**Folding multirotor cargo drone**

**Who needs it**
- A farm-services contractor carries soil samples and small machine parts between yard and field.
- It flies the aircraft itself and repairs them in its own workshop.

**What it must carry**
- 1 kg of cargo in a closed box between the landing legs.
- Parcels up to 100 × 90 × 200 mm, loaded while the aircraft stands on its legs.
- The box comes off without tools.

**Flight**
- 850 mm class, measured between opposite rotors.
- With full cargo: 0.28 h (17 min) in the air at 640 W average.
- Total thrust at least 1.8 times take-off weight at 22.2 V.
- If one rotor drive fails, enough thrust remains for a descent.
- Dry weather only. It lands on yards, tracks and mats.
- A bad landing puts three times take-off weight on one side.

**Size and mass**
- At most 1.4 m across with propellers turning.
- Packs by hand, with box and battery fitted, into a crate 600 × 600 × 550 mm high inside.
- At most 5.5 kg with battery and without cargo.

**Must work with**
- The contractor's battery packs: six cells, 22.2 V, 10 Ah, 170 × 68 × 56 mm, 1.35 kg, with XT90 plugs.
- Its 2.4 GHz handsets and 433 MHz ground station.

**Repair**
- A broken arm or leg is replaced within 45 minutes with common hand tools.

**Volume and cost**
- 300 a year.
- Works cost of 1,200 euros, including one battery pack.

The designer's answer:

**What the aircraft has to lift**

My mass budget is 4,250 g without cargo. A tally of every piece, with all leads, comes nearer 4,790 g, so I size for that: 5.79 kg loaded, or 57 N. The brief's 1.8 times means 102 N at 22.2 V.

The landing case is 3 × 57 = 170 N on one skid. In flight, the worst arm load is full thrust on a freshly charged pack, 25 N per rotor.

**Six rotors, not four**

Four rotors on the same 850 mm circle could swing 21 inch propellers, sweep 850 + 533 = 1,383 mm, just inside the limit, and hover on less power. They lose because one failed drive brings the aircraft down.

With six, neighbouring axes are about 423 mm apart at blade height. A 15 inch (381 mm) propeller leaves some 42 mm between tips and sweeps about 1,226 mm. Six at 20 N give 120 N, or 2.1 times the weight. If one drive stops and its opposite is throttled back for balance, 80 N remains against 57 N.

Each rotor is a bought 3508 outrunner of 380 rpm/V, driving directly. Its propeller takes 0.38 N m at 22.2 V and 0.48 N m on a charged pack, against a 0.5 N m peak. Hover needs 9.5/20 × 0.38 = 0.18 N m, against 0.22 N m rated.

**Getting 1.2 m into a 600 mm crate**

Arms that fold up would reach about 359 + 351 = 710 mm above the ground, too high for the crate. I fold them down beside the legs. They stop at 76°, because skid and box stand in the way of the leads from 77°. With the blades swung along the arms and the mast laid on the pack, the aircraft measures about 520 × 520 × 500 mm.

The satellite receiver with its compass stands on a 143 mm mast, 100 mm above the pack. A 130 mm mast would fit the crate as it stands, with 6 mm to spare, and leave 87 mm. Until the pack's effect there is measured I keep the 100 mm, because a compass disturbed by the pack's current can send the aircraft astray. The long mast makes the aircraft 557 mm high, so it comes off for the crate: pull the clip at its foot, draw the mast out and lay it on the pack, with its lead still plugged in. The mast must rise 25 mm to leave its foot, so the lead is to be cut some 30 mm longer than drawn, with the spare length kept in the hub. The foot holds it over 25 mm, where 0.1 mm of play lets the receiver move some 0.6 mm. The clip would also go in with the mast turned half round, and a reversed compass sends the aircraft astray, so mast and foot each get a paint mark, to be lined up before the clip goes in and looked at before each flight. In 4 mm phenolic tube the mast would sway at some 9 Hz, so it is carbon-epoxy, which at ten times the stiffness makes that 29 Hz.

**An arm hinge without play**

A plain locking pin with 0.1 mm of upright play, 17.5 mm inboard of the pivot, would let the rotor move 0.1 × 324/17.5 = 1.9 mm. So thrust does not go through the latch. Two 2 mm cheeks hold the tube, and their heels press on the lower plate about 17 mm inboard of the pivot. At full thrust that is 25 × 324/17 = 476 N, shared by two heels.

The latch only keeps the arm from dropping. A sprung 3 mm pin runs along an 8° wedge on each cheek until the heels are tight, with 1.5 mm of travel left for wear. Pressing the plunger's nose frees the arm. A disc spring pinches the cheeks on nylon washers, so a loose arm should stay where it is put.

**Tubes and plates on a budget**

Plates, cheeks and legs are phenolic laminate, routed from sheet or sawn from tube. The cost aim decides this: carbon-epoxy is far stiffer and far dearer, so only the arm tubes and the mast get it.

The arm tube is 20 × 1 mm. At the root clamp it sees 25 × 290 = 7,250 N mm on a section of 270 mm³, or 27 MPa. Peg holes at the root lie level, near the neutral axis. Phenolic would be strong enough but too soft: at 7 GPa the end would rise 25 × 290³/(3 × 7,000 × 2,701) = 11 mm. Carbon-epoxy, at 70 GPa, cuts that to 1.1 mm.

The hub is a 3 mm lower and a 1.5 mm upper plate, 35 mm apart, joined by six milled hinge bodies and eight turned standoffs.

**A box that fits between splayed legs**

The struts splay 17.5° to give a 350 mm track. A straight-sided box between them could be only about 145 mm wide. Walls leaning 17° follow the struts and give a base of 316 × 352 mm, with some 2 mm of air at the tees.

The door opening is 112 mm wide and 111 mm up the slope, which leaves about 105 mm of level height. The box hangs on two 10 mm rails through rubber grommets. Pull two clips, slide out the rails, and lift the aircraft off it.

The box is 5 mm foam board, die-cut and glued, with folded ASA strips along its edges. The floor rests on the foot strips, so cargo does not hang on a butt joint.

**Legs for a one-sided landing**

Each of the two loaded struts takes 85 N. The part across the strut is 85 × sin 17.5° = 26 N, acting 328 mm from the socket: 8.4 N m on 166 mm³, or 50 MPa in a 16 × 1 mm tube. The strut bends about 32 mm, which lowers the box by 10 mm of its 19.5 mm clearance. The skid is weaker: if an end sleeve takes a third of the load, 106 mm from the tee, it sees 57 × 106/58 = 104 MPa, about what phenolic tube breaks at.

**Blades that fold and stay on**

A blade of roughly 10 g, centred 100 mm out, pulls about 600 N at 7,300 rpm and 730 N on a charged pack. Its eye has (16 − 7.2) × 4.5 = 40 mm², so it sees 18 MPa on average in glass-filled nylon, and some three times that at the hole's edge. Spin tests above full speed must show that the moulded eye lasts, or it must be thicker. A 7 mm aluminium journal carries it, so the M3 pivot screw only holds the cap down.

**Making 300 a year**

Clamp halves (48 per aircraft), blades (12), tee halves and rail hangers (8 each) repay moulds in glass-filled nylon, with 1° of draft on the clamps and tees. Hinge bodies, leg sockets and propeller hubs are milled 6061-T6. The lamp and aerial holders, one each per aircraft, are printed in PA12, because 300 a year do not repay a mould. Motors, speed controllers, radios and flight controller are bought.

**Power and leads**

Full throttle draws 98 A at 22.2 V, and up to 120 A for seconds on a charged pack. The XT90 is rated 90 A with a 120 A peak, so the flight controller is set to hold current down to 90 A after those seconds.

A distribution board feeds six outlets, each with its own 30 A fuse, so a fault in one arm stops one rotor. Leads run inside the arm tubes and loop round the hinges with slack for folding.

**Assembly and repair**

Hinge bodies, front and rear standoffs, hangers and legs go on the lower plate first, then the electronics, the arms and the side standoffs. The upper plate closes the hub. Box, propellers and pack follow.

A leg comes away after two pinch screws. An arm tube is held by four root screws and four at the motor, but its plugs lie in the hub, so the upper plate's 20 screws come out too.

**Check against the brief**

- **Cargo, 1 kg:** lift is met. If the floor spans one way under a 100 mm wide parcel at 3 g, it sees 29 × (2 × 302 − 100)/8/1,410 = 1.3 MPa, more than polystyrene foam bears, so the floor needs a denser board or a skin, then a test.
- **Parcel:** met; about 112 × 105 mm clear, and 227 mm of depth above the sill.
- **Box off without tools:** met.
- **850 mm class:** met, about 845 mm between opposite rotors at blade height.
- **0.28 h at 640 W:** missed at the tallied mass. Hover takes 98 × 22.2 × (9.5/20)^1.5 = 710 W. With 80% of 222 Wh usable, that is 15 min. It holds only up to about 5.4 kg loaded, where hover takes some 635 W, so about 0.4 kg must come off. Whether it can be found is open: hinge bodies, plates and leads weigh only 0.24 + 0.35 + 0.25 = 0.84 kg, so legs, clamps, screws and box must be gone through too, and the flight time then measured.
- **Thrust, 1.8 times:** met on paper, 2.1 for seconds and 2.0 when held to 90 A.
- **One drive failed:** thrust suffices, but four motors then give 0.27 N m each, above their rated 0.22; their heat and the control are to be tested.
- **Dry weather; yards, tracks and mats:** met on dry yards and mats, where hub and motors can stay open. With only 19.5 mm under the box, tracks are to be tested; if stones reach the floor, the legs must be longer.
- **Landing:** not shown; the skid needs a stronger tube, then a drop test.
- **1.4 m across:** met, 1,226 mm.
- **Crate:** met, about 520 × 520 × 500 mm with the mast drawn out and laid on the pack.
- **5.5 kg:** met, 4.79 kg by tally.
- **Packs and radios:** the deck takes the pack, so that is met. Both radio links are aboard and match in band, but the contractor must still be asked which protocols it uses.
- **45-minute repair:** to be tested; the arm is the slow one, and if it overruns, its plugs must move out of the hub.
- **1,200 euros:** not costed; the parts list must be priced before release. Phenolic plates and legs, die-cut foam and bought motors serve it; carbon-epoxy arm tubes work against it.

Another weak spot is arm stiffness. With about 0.2 kg at its end, an arm with a phenolic tube would sway at some 17 Hz, where it can upset the flight control. The carbon-epoxy tube makes that some 54 Hz, at a higher cost. Cheeks and lower plate are phenolic and give as well, which that sum leaves out, so no aircraft should fly before a tethered test.

**Still open**
- The model that follows still has the extra 0.4 kg, the weak skid tubes and the weak box floor.
- All three hold up its release; only the weight may stay, if the buyer can live with 15 min in the air.

design.py (build123d, millimetres) builds the pieces and their assembly, and ends with product, the parts list, where each made piece names the folder of its shop programs. Its other words: bodies: what moves as one, the first standing still; joins: how the copies of a body hold; joints: a tree, each at 0 in the pose drawn; stops: copies that meet at the end of a range; springs: their two ends; cables: drawn only; order: each copy with the way it comes from, and how far; show: about six seconds of the product at work; carries: the load of its use; yearly: how many are made in a year; spec: the ratings, loads, sizes and flows of such a product; drives: what moves each axis; tools: tool points with their payload; balances: it walks, flies, swims or balances. Part 1 of 3:

FILE: design.py
"""Folding hexacopter of the 850 mm class with a cargo box between its legs."""

import math
from functools import cache

from build123d import *


LOW = (Align.CENTER, Align.CENTER, Align.MIN)
HIGH = (Align.CENTER, Align.CENTER, Align.MAX)
SIDES = (1, -1)
M3_CLEAR, WASHER_T = 3.2, 0.5
DRAFT = 1
PEG_D, PEG_H = 3, 0.8  # pegs in clamps and tees enter holes in the tubes, and set their place and roll

# Hub
PLATE_W, PLATE_L = 180, 245
LOWER_T, UPPER_T, HUB_GAP = 3, 1.5, 35
HUB_Z = 350
INSIDE_Z = HUB_Z + LOWER_T
CEILING_Z = INSIDE_Z + HUB_GAP
DECK_Z = CEILING_Z + UPPER_T
SIDE_EDGE, CORNER_EDGE, EDGE_HALF = PLATE_W / 2, 125, 18
ARM_ANGLES = range(0, 360, 60)
STANDOFF_D, STANDOFF_THREAD = 6, 9
STANDOFFS = [(sx * x, sy * y) for x, y in ((26, 114), (80, 42)) for sx in SIDES for sy in SIDES]
SLOT_W = 3
ENTRY_Y, ENTRY_D = -101, 25  # way in for the main leads

# Arm hinge: x outward from the pivot, z up
PIVOT_OUT, PIVOT_UP, PIVOT_D = 13, 6, 4
PIVOT_HOLE = PIVOT_D + 0.05
PIVOT_SHOULDER, PIVOT_THREAD = 30, 7  # the shoulder ends 0.4 inside the far cheek, so that the nut pinches the fork
FRICTION_D, FRICTION_T, DISC_D, DISC_H = 12, 0.5, 8, 0.55
BODY_BACK, BODY_TAIL, BODY_W, BODY_WEB, BODY_FOOT, BODY_HEAD = -39, -42, 25.4, 9, 5, 4
BODY_TOP = HUB_GAP - PIVOT_UP
FOOT_SCREWS = [(x, s * 9) for x in (-19, -34) for s in SIDES]
HEAD_SCREWS = [(-26, s * 9) for s in SIDES]
BODY_WINDOW, BODY_EYE = (-26, 4, 18, 5), (-26, 21, 5)
LATCH_X, LATCH_Z, LATCH_TRAVEL, LATCH_PIN_D, LATCH_PIN_L = -17.5, 13, 5, 3, 40
JAW_SLOPE, JAW_TIP, JAW_ROOT, TAKE_UP = 8, -20.3, -13.8, 1.5
LATCH_SLOT_W = LATCH_PIN_D + 0.25  # room for the pin's ends to spring before the rib backs them, so that the wedge cannot jam
LATCH_SLOT = (LATCH_X + (TAKE_UP - LATCH_TRAVEL) / 2, LATCH_Z, TAKE_UP + LATCH_TRAVEL + LATCH_PIN_D, LATCH_SLOT_W)
RIB_BACK, RIB_HALF = -26, 4.2
LATCH_BORE, LATCH_FLOOR = 6, BODY_TAIL + 1.5
PLUNGER_D, PLUNGER_NOSE, PLUNGER_TAIL, POCKET_D, POCKET_L = 5.92, 9.5, 17.5, 4.2, 14
PLUNGER_HOLE = LATCH_PIN_D - 0.02
SPRING_D, SPRING_WIRE, SPRING_COILS, SPRING_FREE = 3.8, 0.4, 16, 27
SPRING_FITTED = LATCH_X - PLUNGER_TAIL + POCKET_L - LATCH_FLOOR
CHEEK_T, CHEEK_HALF, TOE = 2, 18, (-5, -10)
FOLD = 76  # the toe stops the arm with its leads clear of skid and box, which stand in the way from 77 degrees on

# Arm: x along the tube from the pivot
ARM_RISE, ARM_LIFT = 4, 7
TUBE_D, TUBE_WALL, TUBE_START = 20, 1, 10
SIDE_REACH, CORNER_REACH = 324, 289
CLAMP_W, CLAMP_T, CLAMP_GAP, CLAMP_PITCH = 33, 8, 0.4, 26.4
CLAMP_H = BODY_W / 2 + FRICTION_T
ROOT_CLAMPS, MOUNT_CLAMPS = (14, 30), (-27, 22)
MOUNT_T, MOUNT_IN, MOUNT_OUT, MOUNT_W = 2, -32, 27, 35
MOUNT_SCREWS = [(x, s * CLAMP_PITCH / 2) for x in MOUNT_CLAMPS for s in SIDES]
MOUNT_TOP = CLAMP_H + MOUNT_T
ESC_L, ESC_W, ESC_H, ESC_X, ESC_PAD_T = 52, 18, 10, -2, 2
ESC_TOP = -MOUNT_TOP - ESC_PAD_T
WRAP_W, WRAP_T = 38, 0.4
MR30_W, MR30_H, MR30_L, MR30_PITCH = 11.7, 5.2, 11, 3.5
MR30_Z = ESC_TOP - ESC_H - WRAP_T - MR30_H / 2
TUBE_BUSH_BORE, TUBE_BUSH_L, TUBE_BUSH_LIP = 16, 8, 1

# Motor, 3508 class, 12 slots and 14 poles, bought complete and balanced: z up from its plate
MOTOR_D, MOTOR_PCD, SPARE_PCD, MOTOR_EYE = 41.5, 19, 25, 8
BASE_FOOT_D, BASE_FOOT_H, BASE_RIM_Z, BASE_H = 30, 1.5, 3.3, 4.5
BASE_VENT = (11, 18.4, 28, 2.2)  # inner and outer radius, half angle, corner
STATOR_D, STATOR_BORE, STATOR_Z, STATOR_H, SLOTS, END_TURN = 35, 13, 6.5, 8, 12, 1.3
PHASE_ENDS = 15
SHOULDER_D, POST_D, POST_H, LIP_D = 14.6, STATOR_BORE - 0.06, 15.5, 7.6
BEARING_BORE, BEARING_D, BEARING_W, RACE_IN = 4, 9, 4, 5.6  # bearing 684
BEARING_TOP, BEARING_SEAT = 14.5, BEARING_D - 0.01
SPACER_D, SPACER_BORE, SPACER_L = BEARING_D - 0.1, 7, BEARING_TOP - 2 * BEARING_W
RING_Z, RING_WALL, POLES, MAGNET_T = 5.8, 1.2, 14, 1.8
BELL_Z, BELL_SEAT, BELL_RIM, BELL_TOP, BELL_FLAT_D = 16.3, 17.5, 18.7, 20.5, 26
BELL_SPIGOT_D = MOTOR_D - 2 * RING_WALL - 0.06
BELL_VENT, BELL_VENTS, BELL_EYE = (15, 18.6, 21, 1.2), 6, (15.6, 1.8)
PILOT_D, PILOT_H, PROP_PCD = 7, 4, 12
HEAD_D, HEAD_T, CLIP_GROOVE_D, CLIP_T, SHIM_T, SHAFT_TAIL = 5.5, 1, 3.2, 0.6, 0.3, 1.8
NECK_D, LAND_D, LAND_H = 6.6, 5.5, 0.4
BELL_BORE = BEARING_BORE - 0.02

# Propeller, 15 x 5.5 inches: z up from the hub's seat on the bell
PROP_D, BLADE_PIVOT = 381, 24
SEAT_D, SEAT_T, BAR_W, BAR_H, HUB_BLOCK_L, CAP_T = 28, 1.5, 12, 3.3, 30, 2
BAR_EYE_D, BAR_BOSS_D, BAR_BLEND, CROSS_HOLE_D, CROSS_HOLE_Z = 14, 16, 6, 3, 5.5
ROOT_T, ROOT_W, ROOT_TONGUE = 4.5, 16, 15
JOURNAL_D, JOURNAL_FILLET, THRUST_T, FLAP_PLAY, BOW_D = 7, 0.5, 0.5, 0.25, 11
BOW_H = THRUST_T + FLAP_PLAY
HUB_H = BAR_H + THRUST_T + ROOT_T + BOW_H
PILOT_HOLE, M25_CLEAR = PILOT_D + 0.05, 2.7
BLADE_L, BLADE_LAND = PROP_D / 2 - BLADE_PIVOT, 0.8
BLADE_ROWS = [  # from the pivot: station, leading edge, trailing edge, drop of the trailing edge, thickness
    (5, 3, -3, 0, 2.6), (9, 5.5, -5.5, 0, 2.8), (13, 7.5, -7.5, 0.6, 3), (17, 10.5, -10.5, 2.6, 3.2), (21, 12.3, -14, 5.4, 3.4),
    (25, 12.6, -17.4, 8.2, 3.5), (29, 12.5, -19.6, 10.2, 3.5), (34, 12.3, -20.2, 10.7, 3.5), (42, 12, -19.4, 9.6, 3.4),
    (55, 11.5, -17.9, 7.9, 3.2), (75, 10.8, -15.6, 5.9, 2.8), (100, 9.9, -12.7, 4.1, 2.4), (125, 9, -9.9, 2.8, 2),
    (145, 8.2, -7.6, 2.1, 1.7), (158, 7.8, -6.1, 1.7, 1.5), (164, 7.5, -5.4, 1.5, 1.4), (BLADE_L, 6.9, -4.6, 1.4, 1.3)]
PROP_POSE = (-5, -1, -1, 5, 3, 1)
BLADE_LEAD, BLADE_LAG = 126.5, 104.5

# Landing gear
SKID_D, SKID_L, SKID_X, SLEEVE_D, SLEEVE_L = 10, 500, 175, 20, 95
SKID_Z, SLEEVE_Y, SLEEVE_BORE = SLEEVE_D / 2, 190, SKID_D - 0.5
GROOVES, GROOVE_PITCH, GROOVE_R, GROOVE_DEPTH = 5, 16, 3, 1.2
STRUT_D, STRUT_L, STRUT_Y, SPLAY = 16, 344, 66, 17.5
LEG_L = (HUB_Z - SKID_Z) / math.cos(math.radians(SPLAY))
LEG_X = SKID_X - (HUB_Z - SKID_Z) * math.tan(math.radians(SPLAY))
SOCKET_FLOOR = SKID_D / 2 + STRUT_L - LEG_L
SOCKET_D, SOCKET_L, SOCKET_BORE, FLANGE_W, FLANGE_Z = 20, 28, STRUT_D + 0.05, 29, -8
SOCKET_SCREWS = [(sx * 9, sy * 10.5) for sx in SIDES for sy in SIDES]
EAR_W, EAR_OUT, SLIT_W, SLIT_L, PINCH_X, PINCH_Z = 11, 16.5, 1.5, 12, 12.5, -23.5
TEE_WALL, TEE_HALF, TEE_H, TEE_WEB, TEE_GAP = 2.5, 18, 42, 3.7, 0.3
TEE_SCREWS = [(s * 14.5, 14) for s in SIDES]
END_CAP_D, END_CAP_L, END_CAP_T = 13, 14, 2

# Cargo box: foam board, edged with white strips
BOX_X, BOX_Y, BOX_Z, BOX_H, BOX_LEAN, BOX_SHIFT, BOARD_T = 158, 176, 20, 280, 17, -8, 5
LEAN_SIN, LEAN_COS = math.sin(math.radians(BOX_LEAN)), math.cos(math.radians(BOX_LEAN))
BOX_INSET, WALL_L = BOX_H * LEAN_SIN / LEAN_COS, BOX_H / LEAN_COS
ROOF_Z = BOX_Z + BOX_H
STRIP_W, STRIP_T, STRIP_R = 14, 0.5, 0.5
BUSH_D = BOARD_HOLE = 6  # spacers in the foam take the screws' load
DOOR_HALF, DOOR_SILL, DOOR_HEAD, DOOR_GAP, EDGING_W, HINGE_W = 56, 101, 212, 1, 11, 22
TAB_X, TAB_W, TAB_L, TAB_STUB, TAB_R, TAB_ANGLE = -53, 14, 9, 1, 1, 45  # for a fingertip
BUTTON_AT, BUTTON_W, BUTTON_L, BUTTON_T = 228, 19, 34, 2
BUTTON_BOW_D, BUTTON_BOW_H = 12, 0.8
BACKING_W, BACKING_L, BACKING_T = 100, 130, 1.5
PAYLOAD_KG = 1

# Payload rails
RAIL_D, RAIL_X, BOX_HANGER_Y = 10, 30, 55
HANGER_H = (HUB_Z - ROOF_Z) / 2
HANGER_T, HANGER_D, HANGER_EYE, HANGER_PITCH, BOSS_D, BOSS_H, BOSS_HOLE = 4, 21, 14, 18, 6.5, 11, 2.4
GROMMET_BORE, GROMMET_LIP, RAIL_PLAY = 10.3, 2, 0.2
GROMMET_L = HANGER_T + 2 * GROMMET_LIP
FRAME_HANGER_Y = BOX_HANGER_Y + GROMMET_L + RAIL_PLAY
FRAME_HANGERS = [(sx * RAIL_X, BOX_SHIFT + sy * FRAME_HANGER_Y) for sx in SIDES for sy in SIDES]
RAIL_GRIP = 2 * (FRAME_HANGER_Y + RAIL_PLAY) + GROMMET_L
RAIL_L, CLIP_WIRE, CLIP_HOLE = 144, 1.6, 1.8
CLIP_AT = RAIL_GRIP + CLIP_WIRE / 2
KNOB_D, KNOB_L, KNOB_RIM, KNOB_WAIST, KNOB_SPIGOT_D, KNOB_SPIGOT_L = 16, 10, 2, 9, 7.8, 12

# Pack, mast and lamp
PACK_W, PACK_L, PACK_H, CELLS = 68, 170, 56, 6
PACK_PAD_T = 1  # keeps the pack from sliding
STRAP_W, STRAP_T, STRAP_Y, STRAP_SLOT_X = 20, 1.2, 30, 43
MAST_AT, MAST_D, MAST_L = (57, 53), 4, 143  # keeps the compass 100 above the pack
MAST_FLANGE_D, MAST_FLANGE_T, MAST_BOSS_D, MAST_BOSS_H, MAST_SEAT = 20, 2, 7, 14, 7
MAST_SCREWS = [(sx * 5, sy * 5) for sx in SIDES for sy in SIDES]
MAST_PIN_D, MAST_PIN_L, MAST_PIN_HOLE, MAST_PIN_IN = 1.5, 6, 1.55, 3
MAST_FOOT_H = 32  # a deep seat, as the mast is not glued into its foot
PUCK_D, PUCK_H, PUCK_THREAD = 50, 10, 5
DECK_HOLE, DECK_HOLE_D = (52, 70), 10
GPS_HOLE, GPS_HOLE_D = (53.5, 72), 14  # its grommet passes the antenna's plug
BALANCE_SLEEVE_L = 62
LAMP_X, LAMP_Z, PAD_W, PAD_H, PAD_T = -13, 371, 32, 42, 4
MAIN_PLUG_AT, PLUG_GRIP = (108, -122, 316), 0.04

# Electronics in the hub
BOARD_W, BOARD_L, BOARD_CORNER, PCB_T, BOARD_PITCH, SPACER_H, POST_L = 64, 76, 3, 1.6, 30.5, 3, 10
BOARD_HOLES = [(sx * BOARD_PITCH / 2, sy * BOARD_PITCH / 2) for sx in SIDES for sy in SIDES]
BOARD_Z = INSIDE_Z + SPACER_H
BOARD_TOP = BOARD_Z + PCB_T
OUTLET_IN, OUTLET_Y, OUTLET_X, OUTLET_PITCH, OUTLET_HOLE = 8.3, 18, 21, 5, 1.9
OUTLETS = [(BOARD_W / 2 - OUTLET_IN, -OUTLET_Y, 0), (BOARD_W / 2 - OUTLET_IN, OUTLET_Y, 0),
           (OUTLET_IN - BOARD_W / 2, OUTLET_Y, 180), (OUTLET_IN - BOARD_W / 2, -OUTLET_Y, 180),
           (-OUTLET_X, OUTLET_IN - BOARD_L / 2, -90), (OUTLET_X, OUTLET_IN - BOARD_L / 2, -90)]
MAIN_PADS, LEAD_HOLE = [(5.5, -29), (-5.5, -29)], 4.2
FIVE_VOLT_AT = (-15, 33)
TRAY_W, TRAY_L, TRAY_T, DAMPER_W, DAMPER_T = 48, 88, 1.5, 12, 3
TRAY_Z = BOARD_TOP + POST_L
FC_W, FC_L, FC_H = 44, 84.8, 12.4
FC_Z = TRAY_Z + TRAY_T + DAMPER_T
PORT_W, PORT_H, PORT_DEPTH, PLUG_L = 8, 4, 4, 7
MOTOR_PORTS = [(FC_W / 2, 0, 0), (FC_W / 2, 16, 0), (-FC_W / 2, 16, 180), (-FC_W / 2, 0, 180), (-FC_W / 2, -16, 180), (FC_W / 2, -16, 0)]
END_PORTS = {"buzzer": (-15, -FC_L / 2, -90), "lamp": (-5, -FC_L / 2, -90), "power": (5, -FC_L / 2, -90), "receiver": (15, -FC_L / 2, -90),
             "reserve": (-15, FC_L / 2, 90), "telemetry": (0, FC_L / 2, 90), "antenna": (15, FC_L / 2, 90)}
MODULE_Y, MODULE_W, MODULE_L, MODULE_H = -69, 22, 28, 11
TIE_Y, TIE_W, TIE_T, TIE_SLOT = -64, 3.6, 1.1, 3.5
RADIO_Y, RECEIVER_AT, BUZZER_AT = 98, (44, -46), (-44, -46)

WHIP_OUT, WHIP_L = 17, 100
AERIAL_X, AERIAL_Y, AERIAL_LEAN, AERIAL_D, AERIAL_BORE, AERIAL_L = 17, 128, 45, 3, 2, 60
HOLDER_T, HOLDER_W, HOLDER_BOSS_D, HOLDER_BOSS_L, HOLDER_SEAT = 3, 10, 7, 15, 5
HOLDER_SCREWS = [p for p in STANDOFFS[:4] if p[1] > 0]


def polar(r, angle):
    return r * math.cos(math.radians(angle)), r * math.sin(math.radians(angle))


def turned(point, angle):
    c, s = polar(1, angle)
    return point[0] * c - point[1] * s, point[0] * s + point[1] * c


def edge_radius(angle):
    """How far from the centre the plates end under that arm."""
    return CORNER_EDGE if angle % 180 else SIDE_EDGE


def hinge_holes(screws):
    return [turned((edge_radius(a) + PIVOT_OUT + x, y), a) for a in ARM_ANGLES for x, y in screws]


def on_arm(x, z):
    """A point of the risen arm, seen from the pivot."""
    return turned((x, z + ARM_LIFT), ARM_RISE)


def fourfold(x, y):
    return sorted({(sx * x, sy * y) for sx in SIDES for sy in SIDES})


def rounded(corners):
    """A polygon through corners (x, y, radius)."""
    with BuildSketch() as sketch:
        with BuildLine():
            Polyline([c[:2] for c in corners], close=True)
        make_face()
        for x, y, r in corners:
            if r:
                fillet(sketch.vertices().sort_by_distance((x, y, 0))[0], r)
    return sketch.sketch


def profile(points, plane=Plane.XZ):
    """A closed outline of straight lines on a plane."""
    with BuildSketch(plane) as sketch:
        with BuildLine():
            Polyline(points, close=True)
        make_face()
    return sketch.sketch


def vent(inner, outer, half, corner):
    """A window between two radii, about the x axis."""
    with BuildSketch() as sketch:
        Circle(outer)
        Circle(inner, mode=Mode.SUBTRACT)
        Polygon((0, 0), polar(2 * outer, -half), polar(2 * outer, half), align=None, mode=Mode.INTERSECT)
        fillet(sketch.vertices(), corner)
    return sketch.sketch


def plate_from(sketch, thickness):
    with BuildPart() as plate:
        extrude(sketch, thickness, dir=(0, 0, 1))
    return plate.part


def tube(outer, inner, length):
    with BuildPart() as piece:
        with BuildSketch():
            Circle(outer / 2)
            Circle(inner / 2, mode=Mode.SUBTRACT)
        extrude(amount=length)
    return piece.part


def drilled_tube(outer, length, d, along_x=(), along_y=()):
    """A stock tube with cross holes at those distances from its end."""
    with BuildPart() as piece:
        add(tube(outer, outer - 2 * TUBE_WALL, length))
        for turn, places in (((0, 90, 0), along_x), ((90, 0, 0), along_y)):
            for z in places:
                with Locations((0, 0, z)):
                    Cylinder(d / 2, 2 * outer, rotation=turn, mode=Mode.SUBTRACT)
    return piece.part


@cache
def peg(channel_d):
    """It stands in the bottom of a channel, and tapers to lead into its hole."""
    with BuildPart() as piece:
        with Locations((0, 0, channel_d / 2)):
            Cone(PEG_D / 2 - 0.1, PEG_D / 2 + 0.1, 2 * PEG_H)
    return piece.part


# ---- Hub

@cache
def hub_outline():
    near, far = turned((CORNER_EDGE, -EDGE_HALF), 60), turned((CORNER_EDGE, EDGE_HALF), 60)
    with BuildSketch() as outline:
        with BuildLine():
            Polyline((0, 0), (SIDE_EDGE, 0), (SIDE_EDGE, EDGE_HALF))
            RadiusArc((SIDE_EDGE, EDGE_HALF), near, -400)
            Polyline(near, far, (far[0] - 9, PLATE_L / 2), (0, PLATE_L / 2), (0, 0))
        make_face()
        fillet(outline.vertices().sort_by_distance((*near, 0))[0], 6)
        fillet(outline.vertices().group_by(Axis.Y)[-1].sort_by(Axis.X)[-1], 10)
        mirror(about=Plane.YZ)
        mirror(about=Plane.XZ)
    return outline.sketch


@cache
def lower_plate_sketch():
    legs = [p for x, y in SOCKET_SCREWS for p in fourfold(LEG_X + x, STRUT_Y + y)]
    hangers = [(x + s * HANGER_PITCH / 2, y) for x, y in FRAME_HANGERS for s in SIDES]
    with BuildSketch() as plate:
        add(hub_outline())
        with Locations(hinge_holes(FOOT_SCREWS) + STANDOFFS + legs + hangers + BOARD_HOLES):
            Circle(M3_CLEAR / 2, mode=Mode.SUBTRACT)
        with Locations((0, ENTRY_Y)):
            Circle(ENTRY_D / 2, mode=Mode.SUBTRACT)
        with Locations([(s * (MODULE_W + TIE_SLOT) / 2, TIE_Y) for s in SIDES]):
            SlotOverall(TIE_W + TIE_SLOT + 1, TIE_SLOT, rotation=90, mode=Mode.SUBTRACT)
        with Locations(fourfold(47, 0) + fourfold(0, 38)):  # lightening
            RectangleRounded(22, 22, 5, mode=Mode.SUBTRACT)
        Circle(11, mode=Mode.SUBTRACT)
    return plate.sketch


@cache
def upper_plate_sketch():
    with BuildSketch() as plate:
        add(hub_outline())
        with Locations(hinge_holes(HEAD_SCREWS) + STANDOFFS + [(MAST_AT[0] + x, MAST_AT[1] + y) for x, y in MAST_SCREWS]):
            Circle(M3_CLEAR / 2, mode=Mode.SUBTRACT)
        with Locations([p for x in (62, 68, 74) for p in fourfold(x, 29)]):
            SlotOverall(26, SLOT_W, rotation=90, mode=Mode.SUBTRACT)
        with Locations(fourfold(STRAP_SLOT_X, STRAP_Y)):
            SlotOverall(STRAP_W + 4, SLOT_W, rotation=90, mode=Mode.SUBTRACT)
        with Locations([p for x in (37, STRAP_SLOT_X) for p in fourfold(x, 66)]):
            SlotOverall(36, SLOT_W, rotation=90, mode=Mode.SUBTRACT)
        with Locations([p for y in (92, 99, 106) for p in fourfold(21, y)] + fourfold(68, 0)):
            SlotOverall(28, SLOT_W, mode=Mode.SUBTRACT)
        with Locations([p for p in fourfold(*DECK_HOLE) if p != DECK_HOLE]):
            Circle(DECK_HOLE_D / 2, mode=Mode.SUBTRACT)
        with Locations(GPS_HOLE):
            Circle(GPS_HOLE_D / 2, mode=Mode.SUBTRACT)
        with Locations(fourfold(*polar(103, 60)) + fourfold(44, 0)):
            Circle(4, mode=Mode.SUBTRACT)
        for sx, sy in fourfold(1, 1):
            add(rounded([(sx * x, sy * y, 1.5) for x, y in ((61, 68), (76, 58), (73, 78))]), mode=Mode.SUBTRACT)
        with Locations((0, 0), *fourfold(0, 60)):  # under the pack
            RectangleRounded(44, 32, 6, mode=Mode.SUBTRACT)
    return plate.sketch


@cache
def make_lower_plate():
    return plate_from(lower_plate_sketch(), LOWER_T)


@cache
def make_upper_plate():
    return plate_from(upper_plate_sketch(), UPPER_T)


@cache
def make_standoff():
    with BuildPart() as standoff:
        Cylinder(STANDOFF_D / 2, HUB_GAP, align=LOW)
        chamfer(standoff.edges().filter_by(GeomType.CIRCLE), 0.3)
        for z, way in ((0, -1), (HUB_GAP, 1)):
            with Locations(Plane((0, 0, z), z_dir=(0, 0, way))):
                Hole(1.25, STANDOFF_THREAD + 2)
                Hole(1.5, STANDOFF_THREAD)
    return standoff.part


# ---- Arm hinge

@cache
def hinge_body_outline():
    with BuildSketch() as side:
        add(rounded([(BODY_BACK, -PIVOT_UP, 0), (0, -PIVOT_UP, 0), (0, PIVOT_UP, 0), (-PIVOT_OUT, PIVOT_UP, 3.2), (-PIVOT_OUT, 19, 2),
                     (-20, BODY_TOP, 2), (-32, BODY_TOP, 2), (BODY_TAIL, LATCH_Z + 5, 2), (BODY_TAIL, LATCH_Z - 5, 2), (BODY_BACK, 3, 7)]))
        Circle(PIVOT_UP)
    return side.sketch


def hinge_body_recess():
    """What is milled from both flanks, leaving a web between foot and head, and a rib that backs the latch pin right up to the cheeks."""
    low, high, under, over = BODY_FOOT - PIVOT_UP, BODY_TOP - BODY_HEAD, LATCH_Z - RIB_HALF, LATCH_Z + RIB_HALF
    return rounded([(BODY_BACK - 8, low, 3.2), (-8, low, 3.2), (-8, under, 3.2), (RIB_BACK, under, 2), (RIB_BACK, over, 2), (-8, over, 3.2),
                    (-8, high, 3.2), (BODY_BACK - 8, high, 3.2)])


@cache
def make_hinge_body():
    with BuildPart() as body:
        with BuildSketch(Plane.XZ):
            add(hinge_body_outline())
            Circle(PIVOT_HOLE / 2, mode=Mode.SUBTRACT)
            for x, z, length, width in (BODY_WINDOW, LATCH_SLOT):
                with Locations((x, z)):
                    SlotOverall(length, width, mode=Mode.SUBTRACT)
            with Locations(BODY_EYE[:2]):
                Circle(BODY_EYE[2] / 2, mode=Mode.SUBTRACT)
        extrude(amount=BODY_W / 2, both=True)
        for side in SIDES:
            with BuildSketch(Plane.XZ.offset(side * BODY_WEB / 2)):
                add(hinge_body_recess())
            extrude(amount=side * BODY_W, mode=Mode.SUBTRACT)
        with Locations(Plane((-PIVOT_OUT, 0, LATCH_Z), z_dir=(1, 0, 0))):
            Hole(LATCH_BORE / 2, -PIVOT_OUT - LATCH_FLOOR)
        chamfer(body.edges().filter_by(GeomType.CIRCLE).filter_by(lambda e: abs(e.radius - LATCH_BORE / 2) < 0.01).group_by(Axis.X)[-1], 0.3)
        with Locations([(x, y, -PIVOT_UP) for x, y in FOOT_SCREWS]):
            Cylinder(1.5, BODY_FOOT, align=LOW, mode=Mode.SUBTRACT)
        with Locations([(x, y, BODY_TOP) for x, y in HEAD_SCREWS]):
            Cylinder(1.5, BODY_HEAD, align=HIGH, mode=Mode.SUBTRACT)
    return body.part


@cache
def make_latch_plunger():
    """It is guided over 22 mm and holds its spring in a pocket; its nose stands out between the cheeks as a button."""
    r, pocket, floor = PLUNGER_D / 2, POCKET_D / 2, POCKET_L - PLUNGER_TAIL
    with BuildPart() as plunger:
        revolve(profile([(0, PLUNGER_NOSE), (r - 0.3, PLUNGER_NOSE), (r, PLUNGER_NOSE - 0.3), (r, 0.3 - PLUNGER_TAIL), (r - 0.3, -PLUNGER_TAIL),
                         (pocket, -PLUNGER_TAIL), (pocket, floor), (0, floor)]), Axis.Z)
        Cylinder(PLUNGER_HOLE / 2, 2 * PLUNGER_D, rotation=(90, 0, 0), mode=Mode.SUBTRACT)
    return plunger.part


@cache
def make_latch_spring():
    return tube(SPRING_D, SPRING_D - 2 * SPRING_WIRE, SPRING_FITTED)


@cache
def cheek_sketch():
    """The heel stops the spread arm on the lower plate, and the toe stops the folded arm on that plate's edge.
    The ramp above the heel pushes the latch pin back until it drops onto the jaw. The jaw is a self-locking wedge:
    the spring drives the pin along it until the heel is tight, and further as it wears."""
    run, rise = polar(1, JAW_SLOPE)
    tip, root = [(x, LATCH_Z + ((x - LATCH_X) * rise - LATCH_PIN_D / 2) / run) for x in (JAW_TIP, JAW_ROOT)]
    toe = [turned((-PIVOT_OUT, z), FOLD) for z in TOE]
    nose = ROOT_CLAMPS[1] + CLAMP_T / 2 + 1
    with BuildSketch() as cheek:
        add(rounded([(-18, -PIVOT_UP, 1.2), (1, -PIVOT_UP, 3), (*toe[0], 1.2), (*toe[1], 3),
                     (*on_arm(nose, -CHEEK_HALF), 3), (*on_arm(nose, CHEEK_HALF), 3), (*on_arm(-6, CHEEK_HALF), 5), (*root, 1.1), (*tip, 0.5), (-21, 4, 10)]))
        Circle(PIVOT_HOLE / 2, mode=Mode.SUBTRACT)
        with Locations([on_arm(x, s * CLAMP_PITCH / 2) for x in ROOT_CLAMPS for s in SIDES]):
            Circle(M3_CLEAR / 2, mode=Mode.SUBTRACT)
        with Locations(on_arm(sum(ROOT_CLAMPS) / 2, 0)):
            SlotOverall(16, 7, rotation=90 + ARM_RISE, mode=Mode.SUBTRACT)
        with Locations((0, 9), (0, 18), (-12, 3)):
            Circle(2.5, mode=Mode.SUBTRACT)
    return cheek.sketch


@cache
def make_hinge_cheek():
    return plate_from(cheek_sketch(), CHEEK_T)


@cache
def clamp_block():
    with BuildPart() as block:
        with BuildSketch(Plane.XY.offset(CLAMP_GAP)):
            RectangleRounded(CLAMP_T, CLAMP_W, 2)
        extrude(amount=CLAMP_H - CLAMP_GAP, taper=DRAFT)
    return block.part


@cache
def clamp_pockets():
    with BuildPart() as pockets:
        with BuildSketch(Plane.XY.offset(CLAMP_H)):
            with Locations((0, 8.7), (0, -8.7)):
                RectangleRounded(4.6, 3, 0.8)
        extrude(amount=-4.4, taper=2 * DRAFT)
        fillet(pockets.edges().group_by(Axis.Z)[0], 0.6)
    return pockets.part


@cache
def make_clamp_half():
    with BuildPart() as half:
        add(clamp_block())
        add(clamp_pockets(), mode=Mode.SUBTRACT)
        Cylinder(TUBE_D / 2, 2 * CLAMP_T, rotation=(0, 90, 0), mode=Mode.SUBTRACT)
        add(peg(TUBE_D))
        with Locations([(0, s * CLAMP_PITCH / 2, CLAMP_GAP) for s in SIDES]):
            Cone(M3_CLEAR / 2 + 0.15, M3_CLEAR / 2, CLAMP_H - CLAMP_GAP, align=LOW, mode=Mode.SUBTRACT)
    return half.part


# ---- Arm and motor mount

def arm_tube_length(reach):
    return reach + MOUNT_OUT - TUBE_START


def arm_tube_holes(reach):
    """Upright under the motor, and level at the root, where thrust strains the tube least."""
    return [reach + x - TUBE_START for x in MOUNT_CLAMPS], [x - TUBE_START for x in ROOT_CLAMPS]


@cache
def make_side_arm_tube():
    return drilled_tube(TUBE_D, arm_tube_length(SIDE_REACH), PEG_D, *arm_tube_holes(SIDE_REACH))


@cache
def make_corner_arm_tube():
    return drilled_tube(TUBE_D, arm_tube_length(CORNER_REACH), PEG_D, *arm_tube_holes(CORNER_REACH))


def mount_blank():
    with BuildSketch() as plate:
        with Locations(((MOUNT_IN + MOUNT_OUT) / 2, 0)):
            RectangleRounded(MOUNT_OUT - MOUNT_IN, MOUNT_W, 4.5)
        with Locations(MOUNT_SCREWS):
            Circle(M3_CLEAR / 2, mode=Mode.SUBTRACT)
    return plate.sketch


@cache
def motor_plate_sketch():
    with BuildSketch() as plate:
        add(mount_blank())
        Circle(MOTOR_EYE / 2, mode=Mode.SUBTRACT)
        for pitch, start in ((MOTOR_PCD, 45), (SPARE_PCD, 0)):  # motor patterns 4 x M3 on 19 and on 25
            with PolarLocations(pitch / 2, 4, start):
                Circle(M3_CLEAR / 2, mode=Mode.SUBTRACT)
    return plate.sketch


@cache
def under_plate_sketch():
    with BuildSketch() as plate:
        add(mount_blank())
        with Locations([(ESC_X + x, 0) for x in (-12, 0, 12)]):
            SlotOverall(22, 6, rotation=90, mode=Mode.SUBTRACT)
    return plate.sketch


@cache
def make_motor_plate():
    return plate_from(motor_plate_sketch(), MOUNT_T)


@cache
def make_under_plate():
    return plate_from(under_plate_sketch(), MOUNT_T)


def pad_sketch(length, width):
    with BuildSketch() as pad:
        RectangleRounded(length, width, 2)
    return pad.sketch


def esc_pad_sketch():
    return pad_sketch(WRAP_W, ESC_W - 4)


@cache
def make_controller_pad():
    return plate_from(esc_pad_sketch(), ESC_PAD_T)


@cache
def make_speed_controller():
    with BuildPart() as unit:
        Box(ESC_L, ESC_W, ESC_H, align=HIGH)
        fillet(unit.edges().filter_by(Axis.X), 2)
        chamfer(unit.faces().filter_by(Axis.X).edges(), 0.8)
    return unit.part


@cache
def make_tape_wrap():
    """Tape drawn round tube, under plate and speed controller."""
    def loop(out):
        r, plate, low = TUBE_D / 2 + out, MOUNT_W / 2 + out, ESC_TOP - ESC_H - out
        with BuildSketch() as section:
            with BuildLine():
                ThreePointArc(polar(r, 28), (0, r), polar(r, 152))
                Polyline(polar(r, 152), (-plate, -CLAMP_H + out / 3), (-plate, -MOUNT_TOP - out / 3), (-ESC_W / 2 - out / 2, low),
                         (ESC_W / 2 + out / 2, low), (plate, -MOUNT_TOP - out / 3), (plate, -CLAMP_H + out / 3), polar(r, 28))
            make_face()
        return section.sketch
    with BuildPart() as wrap:
        with BuildSketch(Plane.YZ):
            add(loop(WRAP_T))
            add(loop(0), mode=Mode.SUBTRACT)
        extrude(amount=WRAP_W / 2, both=True)
    return wrap.part


@cache
def make_tube_bush():
    """Keeps the leads off the tube's cut end."""
    bore, shank, lip = TUBE_BUSH_BORE / 2, TUBE_D / 2 - TUBE_WALL + 0.3, TUBE_D / 2 - 0.2
    with BuildPart() as bush:
        revolve(profile([(bore, -TUBE_BUSH_L), (shank - 0.7, -TUBE_BUSH_L), (shank, 1 - TUBE_BUSH_L), (shank, 0), (lip, 0), (lip, TUBE_BUSH_LIP),
                         (bore + 0.5, TUBE_BUSH_LIP), (bore, TUBE_BUSH_LIP - 0.5)]), Axis.Z)
    return bush.part


def mr30_key(over=0):
    w, h = MR30_W / 2 - 0.7 + over, MR30_H / 2 - 0.7 + over
    return rounded([(-w, -h, 0), (w, -h, 1.6), (w, h, 1.6), (-w, h, 0)])


@cache
def make_motor_socket():
    with BuildPart() as socket:
        with BuildSketch(Plane.YZ):
            RectangleRounded(MR30_W, MR30_H, 0.8)
        extrude(amount=-MR30_L)
        with BuildSketch(Plane.YZ):
            add(mr30_key(PLUG_GRIP / 2))
        extrude(amount=6)
    return socket.part


@cache
def make_motor_plug():
    with BuildPart() as plug:
        with BuildSketch(Plane.YZ):
            RectangleRounded(MR30_W, MR30_H, 0.8)
        extrude(amount=MR30_L)
        with BuildSketch(Plane.YZ):
            add(mr30_key())
        extrude(amount=6, mode=Mode.SUBTRACT)
    return plug.part


# ---- Motor: the parts of one bought unit

@cache
def make_motor_base():
    rim, seat = MOTOR_D / 2, BEARING_SEAT / 2
    with BuildPart() as base:
        revolve(profile([(seat + 0.3, 0), (BASE_FOOT_D / 2, 0), (BASE_FOOT_D / 2, BASE_FOOT_H), (rim, BASE_RIM_Z), (rim, BASE_H), (SHOULDER_D / 2, BASE_H),
                         (SHOULDER_D / 2, STATOR_Z), (POST_D / 2, STATOR_Z), (POST_D / 2, POST_H - 0.5), (POST_D / 2 - 0.5, POST_H), (LIP_D / 2, POST_H),
                         (LIP_D / 2, BEARING_TOP), (seat, BEARING_TOP), (seat, 0.3)]), Axis.Z)
        with BuildSketch():
            with PolarLocations(0, 4):
                add(vent(*BASE_VENT))
            with PolarLocations(MOTOR_PCD / 2, 4, 45):
                Circle(1.5)
        extrude(amount=BASE_H, mode=Mode.SUBTRACT)
    return base.part


@cache
def make_stator():
    yoke, tip = 9.3, STATOR_D / 2
    with BuildPart() as stator:
        with BuildSketch(Plane.XY.offset(STATOR_Z)):
            Circle(yoke)
            with PolarLocations(0, SLOTS):
                add(vent(tip - 1.2, tip, 12, 0.3))
            with PolarLocations((yoke + tip) / 2 - 0.6, SLOTS):
                Rectangle(tip - yoke, 2.2)
            Circle(STATOR_BORE / 2, mode=Mode.SUBTRACT)
        extrude(amount=STATOR_H)
        with BuildSketch(Plane.YZ.offset(yoke + 0.5), mode=Mode.PRIVATE) as turns:
            with Locations((0, STATOR_Z + STATOR_H / 2)):
                RectangleRounded(4.8, STATOR_H + 2 * END_TURN, 2)
        coil = extrude(turns.sketch, 6, mode=Mode.PRIVATE)
        with PolarLocations(0, SLOTS):
            add(coil)
        with Locations((PHASE_ENDS - 1.5, 0, 0.2)):  # the three phase ends, in a vent of the base
            Box(3, 7.4, STATOR_Z - 0.4, align=LOW)
    return stator.part


@cache
def make_magnet_ring():
    inner = MOTOR_D / 2 - RING_WALL
    with BuildPart() as ring:
        with Locations((0, 0, RING_Z)):
            add(tube(MOTOR_D, 2 * inner, BELL_SEAT - RING_Z))
        with BuildSketch(Plane.XY.offset(STATOR_Z)):
            with PolarLocations(inner - MAGNET_T + 1, POLES):
                Rectangle(2, 6.4)
        extrude(amount=STATOR_H)
    return ring.part


@cache
def make_motor_bell():
    rim, bore, top = MOTOR_D / 2, BELL_BORE / 2, BELL_TOP + PILOT_H
    with BuildPart() as bell:
        revolve(profile([(bore, BEARING_TOP), (LAND_D / 2, BEARING_TOP), (LAND_D / 2, BEARING_TOP + LAND_H), (NECK_D / 2, BEARING_TOP + LAND_H), (NECK_D / 2, BELL_Z),
                         (BELL_SPIGOT_D / 2, BELL_Z), (BELL_SPIGOT_D / 2, BELL_SEAT), (rim, BELL_SEAT), (rim, BELL_RIM), (BELL_FLAT_D / 2, BELL_TOP),
                         (PILOT_D / 2, BELL_TOP), (PILOT_D / 2, top - 0.4), (PILOT_D / 2 - 0.4, top), (bore, top)]), Axis.Z)
        with BuildSketch():
            with PolarLocations(0, BELL_VENTS):
                add(vent(*BELL_VENT))
            with PolarLocations(BELL_EYE[0], BELL_VENTS, 180 / BELL_VENTS):
                Circle(BELL_EYE[1] / 2)
            with PolarLocations(PROP_PCD / 2, 4):  # propeller pattern 4 x M2.5 on 12
                Circle(1.25)
        extrude(amount=top, mode=Mode.SUBTRACT)
    return bell.part


@cache
def make_motor_shaft():
    """Thrust goes from the bell into the head, and from the clip through the shim into the lower bearing's inner ring."""
    r, top, groove = BEARING_BORE / 2, BELL_TOP + PILOT_H, -SHIM_T - CLIP_T - 0.05
    with BuildPart() as shaft:
        revolve(profile([(0, -SHAFT_TAIL), (r - 0.3, -SHAFT_TAIL), (r, 0.3 - SHAFT_TAIL), (r, groove), (CLIP_GROOVE_D / 2, groove), (CLIP_GROOVE_D / 2, -SHIM_T),
                         (r, -SHIM_T), (r, top), (HEAD_D / 2, top), (HEAD_D / 2, top + HEAD_T), (0, top + HEAD_T)]), Axis.Z)
    return shaft.part


@cache
def make_bearing_spacer():
    return tube(SPACER_D, SPACER_BORE, SPACER_L)


@cache
def make_shaft_shim():
    """Picked to take up the end float. It bears on the inner ring only, and keeps the clip off the outer one."""
    return tube(LAND_D, BEARING_BORE + 0.05, SHIM_T)


# ---- Propeller

def bar_outline(length, eyes=True):
    """A bar with a boss in its middle, and an eye at each blade."""
    with BuildSketch() as bar:
        SlotOverall(length, BAR_W)
        Circle(BAR_BOSS_D / 2)
        if eyes:
            with GridLocations(2 * BLADE_PIVOT, 0, 2, 1):
                Circle(BAR_EYE_D / 2)
        blends = [v for v in bar.vertices() if abs(abs(v.Y) - BAR_W / 2) < 0.01 and (eyes or abs(v.X) < BAR_BOSS_D / 2)]
        fillet(blends, BAR_BLEND)
    return bar.sketch


def hub_seat_sketch():
    with BuildSketch() as seat:
        Circle(SEAT_D / 2)
        Circle(PILOT_D / 2 + 0.1, mode=Mode.SUBTRACT)
        with GridLocations(PROP_PCD, 0, 2, 1):
            Circle(M25_CLEAR / 2, mode=Mode.SUBTRACT)
    return seat.sketch


@cache
def make_hub_seat():
    return plate_from(hub_seat_sketch(), SEAT_T)


@cache
def make_propeller_hub():
    """Each blade turns on a journal, on which its screw draws the cap down tight. A blade pulls 600 N at 7,300 rpm:
    with no help from the cap, that bends the journal to 55 MPa, and twice that in its fillet."""
    with BuildPart() as hub:
        with GridLocations(2 * BLADE_PIVOT, 0, 2, 1):
            Cylinder(JOURNAL_D / 2, HUB_H, align=LOW)
        chamfer(hub.edges().group_by(Axis.Z)[-1], 0.3)
        extrude(bar_outline(2 * BLADE_PIVOT + BAR_W), BAR_H)
        roots = hub.edges().filter_by(GeomType.CIRCLE).filter_by_position(Axis.Z, BAR_H - 0.01, BAR_H + 0.01)
        fillet(roots.filter_by(lambda e: abs(e.radius - JOURNAL_D / 2) < 0.01), JOURNAL_FILLET)
        extrude(bar_outline(HUB_BLOCK_L, eyes=False), HUB_H)
        with Locations((0, 0, CROSS_HOLE_Z)):
            Cylinder(CROSS_HOLE_D / 2, 2 * BAR_BOSS_D, rotation=(90, 0, 0), mode=Mode.SUBTRACT)
        with BuildSketch():
            Circle(PILOT_HOLE / 2)
            with GridLocations(PROP_PCD, 0, 2, 1):
                Circle(M25_CLEAR / 2)
            with GridLocations(2 * BLADE_PIVOT, 0, 2, 1):
                Circle(1.5)
        extrude(amount=HUB_H, mode=Mode.SUBTRACT)
    return hub.part


@cache
def hub_cap_sketch():
    with BuildSketch() as cap:
        add(bar_outline(2 * BLADE_PIVOT + BAR_W))
        with GridLocations(PROP_PCD, 0, 2, 1):
            Circle(M25_CLEAR / 2, mode=Mode.SUBTRACT)
        with GridLocations(2 * BLADE_PIVOT, 0, 2, 1):
            Circle(M3_CLEAR / 2, mode=Mode.SUBTRACT)
        with GridLocations(30, 0, 2, 1):
            SlotOverall(9, 4, mode=Mode.SUBTRACT)
        Circle(2.5, mode=Mode.SUBTRACT)
    return cap.sketch


@cache
def make_hub_cap():
    return plate_from(hub_cap_sketch(), CAP_T)


def aerofoil(x, lead, trail, drop, thick):
    """A nearly flat-bottomed section, thickest at a third of its chord, with a land at each edge."""
    def skin(share, land):
        spots = [(0, 0), (0.06, 0.5), (0.17, 0.85), (0.33, 1), (0.55, 0.85), (0.78, 0.48), (1, 0)]
        return [Vector(x, lead + (trail - lead) * s, land - drop * s + share * (thick - BLADE_LAND) * h) for s, h in spots]
    belly = 0.5 if drop < 1 else 0.2
    upper, lower = skin(1 - belly, BLADE_LAND / 2), skin(-belly, -BLADE_LAND / 2)
    steps = [0, 0.08, 0.19, 0.34, 0.55, 0.78, 1]
    return Face(Wire([Edge.make_spline(upper, parameters=steps), Edge.make_line(upper[-1], lower[-1]),
                      Edge.make_spline(lower, parameters=steps), Edge.make_line(lower[0], upper[0])]))


def blade(hand):
    """hand 1 turns anticlockwise, seen from above. Blades are weighed and paired within 0.02 g, and each propeller is balanced on its hub."""
    with BuildPart() as piece:
        loft([aerofoil(x, hand * lead, hand * trail, drop, thick) for x, lead, trail, drop, thick in BLADE_ROWS])
        with BuildSketch():
            with BuildLine():
                nose = ThreePointArc(polar(ROOT_W / 2, 80), (-ROOT_W / 2, 0), polar(ROOT_W / 2, -80))
                tongue = ThreePointArc((ROOT_TONGUE + 0.6, 3.4), (ROOT_TONGUE + 3.5, 0), (ROOT_TONGUE + 0.6, -3.4))
                Line(nose @ 0, tongue @ 0)
                Line(nose @ 1, tongue @ 1)
            make_face()
            Circle(JOURNAL_D / 2 + 0.1, mode=Mode.SUBTRACT)
        extrude(amount=ROOT_T / 2, both=True)
    return piece.part


@cache
def make_anticlockwise_blade():
    return blade(1)


@cache
def make_clockwise_blade():
    with BuildPart() as piece:
        mirror(blade(1), about=Plane.XZ)
    return piece.part


# ---- Landing gear

@cache
def socket_barrel():
    with BuildSketch() as barrel:
        Circle(SOCKET_D / 2)
        with Locations((EAR_OUT / 2, 0)):
            Rectangle(EAR_OUT, EAR_W)
        fillet(barrel.vertices().group_by(Axis.X)[-1], 1.5)
        fillet(barrel.vertices().filter_by_position(Axis.X, 0, SOCKET_D / 2), 3.2)
    return barrel.sketch


def socket_flange():
    with BuildSketch() as flange:
        with Locations(((EAR_OUT - FLANGE_W / 2) / 2, 0)):
            RectangleRounded(EAR_OUT + FLANGE_W / 2, FLANGE_W, 4)
    return flange.sketch


def socket_face():
    """The face that lies on the lower plate; the strut runs down the piece's z axis."""
    return Plane.XY.rotated((0, -SPLAY, 0))


@cache
def make_leg_socket():
    """The slit ends in a cut across half of the barrel. This frees a band, which the pinch screw, tightened to 0.4 N m, draws onto the strut."""
    with BuildPart() as socket:
        with BuildSketch(Plane.XY.offset(FLANGE_Z)):
            add(socket_flange())
        extrude(amount=-2 * FLANGE_Z)
        with BuildSketch(Plane.XY.offset(-SOCKET_L)):
            add(socket_barrel())
        extrude(amount=SOCKET_L + FLANGE_Z)
        split(bisect_by=socket_face(), keep=Keep.BOTTOM)
        with Locations((0, 0, -SOCKET_L)):
            Cylinder(SOCKET_BORE / 2, SOCKET_L + SOCKET_FLOOR, align=LOW, mode=Mode.SUBTRACT)
            Box(2 * EAR_OUT, SLIT_W, SLIT_L, align=(Align.MIN, Align.CENTER, Align.MIN), mode=Mode.SUBTRACT)
        with Locations((0, 0, SLIT_L - SOCKET_L)):
            Box(2 * EAR_OUT, 2 * SOCKET_D, SLIT_W, align=(Align.MIN, Align.CENTER, Align.MAX), mode=Mode.SUBTRACT)
        with Locations(Plane((PINCH_X, 0, PINCH_Z), z_dir=(0, 1, 0))):
            Cylinder(M3_CLEAR / 2, EAR_W / 2, align=LOW, mode=Mode.SUBTRACT)
            Cylinder(1.5, EAR_W / 2, align=HIGH, mode=Mode.SUBTRACT)
        with BuildSketch(socket_face()):
            with Locations(SOCKET_SCREWS):
                Circle(1.5)
        extrude(amount=-14, mode=Mode.SUBTRACT)
    return socket.part


@cache
def tee_envelope():
    """The tee's half before its channels: x along the skid, y up the strut."""
    skid, strut = SKID_D / 2 + TEE_WALL, STRUT_D / 2 + TEE_WALL
    with BuildPart() as tee:
        Cylinder(skid, 2 * TEE_HALF + 2, rotation=(0, 90, 0))
        revolve(profile([(0, -1), (skid - 1.5, -1), (strut, 4), (strut, TEE_H + 1), (0, TEE_H + 1)], Plane.XY), Axis.Y)
        with BuildSketch():
            add(rounded([(TEE_HALF + 1, 0, 0), (TEE_HALF + 1, 17, 5), (strut - 1, 34, 0), (1 - strut, 34, 0), (-TEE_HALF - 1, 17, 5), (-TEE_HALF - 1, 0, 0)]))
        extrude(amount=TEE_WEB, taper=DRAFT)
        with BuildSketch(Plane.XY.offset(TEE_GAP)):
            add(rounded([(TEE_HALF, -12, 0), (TEE_HALF, 6, 0), (TEE_HALF + 2, 10, 0), (TEE_HALF + 2, TEE_H, 0),
                         (-TEE_HALF - 2, TEE_H, 0), (-TEE_HALF - 2, 10, 0), (-TEE_HALF, 6, 0), (-TEE_HALF, -12, 0)]))
        extrude(amount=strut, taper=DRAFT, mode=Mode.INTERSECT)
        rims = tee.edges().filter_by_position(Axis.Z, TEE_WEB - 0.01, TEE_WEB + 0.01).filter_by(GeomType.LINE)
        fillet(rims.filter_by(Axis.X).group_by(Axis.Y)[0] + rims.filter_by(Axis.Y).group_by(SortBy.LENGTH)[-1], 1)
    return tee.part


@cache
def make_tee_half():
    with BuildPart() as half:
        add(tee_envelope())
        Cylinder(SKID_D / 2, 3 * TEE_HALF, rotation=(0, 90, 0), mode=Mode.SUBTRACT)
        revolve(profile([(0, 1), (SKID_D / 2 - 1, 1), (STRUT_D / 2, SKID_D / 2 - 0.2), (STRUT_D / 2, TEE_H + 1), (0, TEE_H + 1)], Plane.XY), Axis.Y, mode=Mode.SUBTRACT)
        add(peg(SKID_D))
        with Locations([(x, y, TEE_GAP) for x, y in TEE_SCREWS]):
            Cone(M3_CLEAR / 2 + 0.06, M3_CLEAR / 2, TEE_WEB - TEE_GAP, align=LOW, mode=Mode.SUBTRACT)
    return half.part


@cache
def make_strut():
    return tube(STRUT_D, STRUT_D - 2 * TUBE_WALL, STRUT_L)


def skid_holes():
    return [SKID_L / 2 + s * STRUT_Y for s in SIDES]


@cache
def make_skid():
    return drilled_tube(SKID_D, SKID_L, PEG_D, skid_holes())


def sleeve_grooves():
    return [SLEEVE_L / 2 + (k - GROOVES // 2) * GROOVE_PITCH for k in range(GROOVES)]


@cache
def make_skid_sleeve():
    with BuildPart() as sleeve:
        add(tube(SLEEVE_D, SLEEVE_BORE, SLEEVE_L))
        with Locations([(0, 0, z) for z in sleeve_grooves()]):
            Torus(SLEEVE_D / 2 - GROOVE_DEPTH + GROOVE_R, GROOVE_R, mode=Mode.SUBTRACT)
    return sleeve.part

@cache
def make_skid_cap():
    with BuildPart() as cap:
        Cylinder(END_CAP_D / 2, END_CAP_L, align=LOW)
        fillet(cap.edges().sort_by(Axis.Z)[0], 1.5)
        with Locations((0, 0, END_CAP_T)):
            Cylinder(SKID_D / 2 - 0.1, END_CAP_L, align=LOW, mode=Mode.SUBTRACT)
    return cap.part


# ---- Payload rails: each slides through four grommets, and is locked between its knob and a clip. The box's hangers lie between the frame's

@cache
def make_rail():
    return drilled_tube(RAIL_D, RAIL_L, CLIP_HOLE, [CLIP_AT])


@cache
def make_rail_knob():
    """Wider than a hanger's eye; its spigot is glued into the rail."""
    rim, waist, spigot = KNOB_D / 2, KNOB_WAIST / 2, KNOB_SPIGOT_D / 2
    with BuildPart() as knob:
        revolve(profile([(0, KNOB_SPIGOT_L), (spigot - 0.5, KNOB_SPIGOT_L), (spigot, KNOB_SPIGOT_L - 0.5), (spigot, 0), (rim, 0), (rim, -KNOB_RIM), (waist, -KNOB_RIM),
                         (waist, KNOB_RIM - KNOB_L), (rim, KNOB_RIM - KNOB_L), (rim, -KNOB_L), (0, -KNOB_L)]), Axis.Z)
    return knob.part


@cache
def make_rail_clip():
    """An R-clip: the straight leg goes through the rail, and the wavy one springs over it."""
    with BuildPart() as clip:
        with BuildLine() as wire:
            FilletPolyline((-11, 0), (20, 0), (20, 8), (13, 8), (6.5, 2.6), (0, 6.9), (-6.5, 2.6), (-11, 6.5), radius=3)
        with BuildSketch(Plane.YZ.offset(-11)):
            Circle(CLIP_WIRE / 2)
        sweep(path=wire.line)
    return clip.part


@cache
def hanger_envelope():
    """z along the rail, y toward the foot."""
    foot = HANGER_PITCH / 2
    with BuildPart() as hanger:
        with BuildSketch():
            Circle(HANGER_D / 2)
            add(rounded([(-HANGER_D / 2, 0, 0), (HANGER_D / 2, 0, 0), (foot, HANGER_H - BOSS_H, 0), (foot, HANGER_H, 0), (-foot, HANGER_H, 0), (-foot, HANGER_H - BOSS_H, 0)]))
            Circle(HANGER_EYE / 2, mode=Mode.SUBTRACT)
            with Locations((0, 16)):
                Circle(3, mode=Mode.SUBTRACT)
        extrude(amount=HANGER_T / 2, both=True)
        with Locations([Plane((s * foot, HANGER_H, 0), z_dir=(0, -1, 0)) for s in SIDES]):
            Cylinder(BOSS_D / 2, BOSS_H, align=LOW)
    return hanger.part


@cache
def hanger_pins():
    with BuildPart() as pins:
        with Locations([Plane((s * HANGER_PITCH / 2, HANGER_H, 0), z_dir=(0, -1, 0)) for s in SIDES]):
            Cone(BOSS_HOLE / 2 + 0.05, BOSS_HOLE / 2 - 0.05, BOSS_H - 2, align=LOW)
    return pins.part


@cache
def make_rail_hanger():
    with BuildPart() as hanger:
        add(hanger_envelope())
        add(hanger_pins(), mode=Mode.SUBTRACT)
    return hanger.part


@cache
def make_grommet(bore_d, hole, panel):
    bore, groove, lip, half, end = bore_d / 2, hole / 2, hole / 2 + 1, panel / 2, panel / 2 + GROMMET_LIP
    with BuildPart() as grommet:
        revolve(profile([(bore, 0.6 - end), (bore + 0.6, -end), (lip - 1, -end), (lip, 1 - end), (lip, -half), (groove, -half), (groove, half),
                         (lip, half), (lip, end - 1), (lip - 1, end), (bore + 0.6, end), (bore, end - 0.6)]), Axis.Z)
    return grommet.part



def wall_sketch(half, door=False):
    low, high = 1.6, WALL_L - 0.6
    with BuildSketch() as wall:
        add(rounded([(s * (half - y * LEAN_SIN), y, 0.5) for s, y in ((-1, low), (1, low), (1, high), (-1, high))]))
        if door:
            with Locations((0, (DOOR_SILL + DOOR_HEAD) / 2)):
                RectangleRounded(2 * DOOR_HALF, DOOR_HEAD - DOOR_SILL, 0.5, mode=Mode.SUBTRACT)
    return wall.sketch


def side_wall_sketch():
    return wall_sketch(BOX_Y - BOARD_T / LEAN_COS)


def back_wall_sketch():
    return wall_sketch(BOX_X - 0.6)


def front_wall_sketch():
    with BuildSketch() as wall:
        add(wall_sketch(BOX_X - 0.6, door=True))
        with Locations((0, BUTTON_AT)):
            Circle(BOARD_HOLE / 2, mode=Mode.SUBTRACT)
    return wall.sketch


def box_floor_sketch():
    inset = BOARD_T * (1 + LEAN_SIN) / LEAN_COS
    with BuildSketch() as floor:
        RectangleRounded(2 * (BOX_X - inset), 2 * (BOX_Y - inset), 0.5)
    return floor.sketch


def roof_holes():
    return [p for s in SIDES for p in fourfold(RAIL_X + s * HANGER_PITCH / 2, BOX_HANGER_Y)]


def box_roof_sketch():
    inset = BOX_INSET + BOARD_T / LEAN_COS
    with BuildSketch() as roof:
        RectangleRounded(2 * (BOX_X - inset), 2 * (BOX_Y - inset), 0.5)
        with Locations(roof_holes()):
            Circle(BOARD_HOLE / 2, mode=Mode.SUBTRACT)
    return roof.sketch


def backing_plate_sketch():
    with BuildSketch() as plate:
        RectangleRounded(BACKING_W, BACKING_L, 6)
        RectangleRounded(BACKING_W - 30, BACKING_L - 44, 8, mode=Mode.SUBTRACT)
        with Locations(roof_holes()):
            Circle(M3_CLEAR / 2, mode=Mode.SUBTRACT)
    return plate.sketch


def door_sketch():
    with BuildSketch() as door:
        with Locations((0, (DOOR_SILL + DOOR_HEAD) / 2)):
            RectangleRounded(2 * (DOOR_HALF - DOOR_GAP), DOOR_HEAD - DOOR_SILL - 2 * DOOR_GAP, 0.5)
    return door.sketch


def door_edging_sketch(tab=TAB_STUB):
    """With so much of the tab as lies flat."""
    out, inner, low = DOOR_HALF + EDGING_W / 2, DOOR_HALF - EDGING_W / 2, DOOR_SILL + HINGE_W / 2 + 0.2
    top, under = DOOR_HEAD + EDGING_W / 2, DOOR_HEAD - EDGING_W / 2
    with BuildSketch() as edging:
        add(rounded([(x, y, 0.5) for x, y in ((out, low), (out, top), (-out, top), (-out, low), (-inner, low), (-inner, under), (inner, under), (inner, low))]))
        with Locations((TAB_X, top)):
            Rectangle(TAB_W, 2 * tab)
    return edging.sketch


def door_hinge_sketch():
    with BuildSketch() as hinge:
        with Locations((0, DOOR_SILL)):
            RectangleRounded(2 * DOOR_HALF, HINGE_W, 0.5)
    return hinge.sketch


def turn_button_sketch():
    with BuildSketch() as button:
        with Locations((0, (BUTTON_W - BUTTON_L) / 2)):
            RectangleRounded(BUTTON_W, BUTTON_L, 7)
        Circle(M3_CLEAR / 2 + 0.05, mode=Mode.SUBTRACT)
    return button.sketch


@cache
def make_side_wall():
    return plate_from(side_wall_sketch(), BOARD_T)


@cache
def make_back_wall():
    return plate_from(back_wall_sketch(), BOARD_T)


@cache
def make_front_wall():
    return plate_from(front_wall_sketch(), BOARD_T)


@cache
def make_box_floor():
    return plate_from(box_floor_sketch(), BOARD_T)


@cache
def make_box_roof():
    return plate_from(box_roof_sketch(), BOARD_T)


@cache
def make_backing_plate():
    return plate_from(backing_plate_sketch(), BACKING_T)


@cache
def make_door():
    return plate_from(door_sketch(), BOARD_T)


@cache
def make_door_edging():
    """A tab at its upper left corner is bent up to pull the door open."""
    line = DOOR_HEAD + EDGING_W / 2 + TAB_STUB
    fold = Axis((0, line, STRIP_T + TAB_R), (1, 0, 0))
    with BuildPart() as edging:
        extrude(door_edging_sketch(), STRIP_T, dir=(0, 0, 1))
        end = edging.faces().sort_by(Axis.Y)[-1]
        revolve(end, fold, TAB_ANGLE)
        extrude(end.rotate(fold, TAB_ANGLE), TAB_L, dir=(0, *polar(1, TAB_ANGLE)))
    return edging.part


@cache
def make_door_hinge():
    return plate_from(door_hinge_sketch(), STRIP_T)


@cache
def make_turn_button():
    return plate_from(turn_button_sketch(), BUTTON_T)


# Edge strips: (angle of the fold, x of the two ends at the fold, at the edge of the flat leg, at the edge of the folded leg)
CORNER_L = math.hypot(WALL_L, BOX_INSET)
STRIP_SKEW = STRIP_W * LEAN_SIN
STRIP_CLEAR = STRIP_W * math.hypot(1, LEAN_SIN) + 0.6
CORNER_STRIP = (90 - math.degrees(math.asin(LEAN_SIN ** 2)), (0, CORNER_L - 1), *[(STRIP_SKEW, CORNER_L - 1 + STRIP_SKEW)] * 2)


def rim_strip(half, up):
    """The strip along a lower (up 1) or upper (up -1) edge of that half length, between two corner strips."""
    end = half - STRIP_CLEAR
    return 90 + up * BOX_LEAN, (-end, end), (-end, end), (up * STRIP_SKEW - end, end - up * STRIP_SKEW)


LONG_FOOT_STRIP, SHORT_FOOT_STRIP = rim_strip(BOX_Y, 1), rim_strip(BOX_X, 1)
LONG_TOP_STRIP, SHORT_TOP_STRIP = rim_strip(BOX_Y - BOX_INSET, -1), rim_strip(BOX_X - BOX_INSET, -1)


def strip_setback(angle):
    return STRIP_R * math.tan(math.radians(angle / 2))
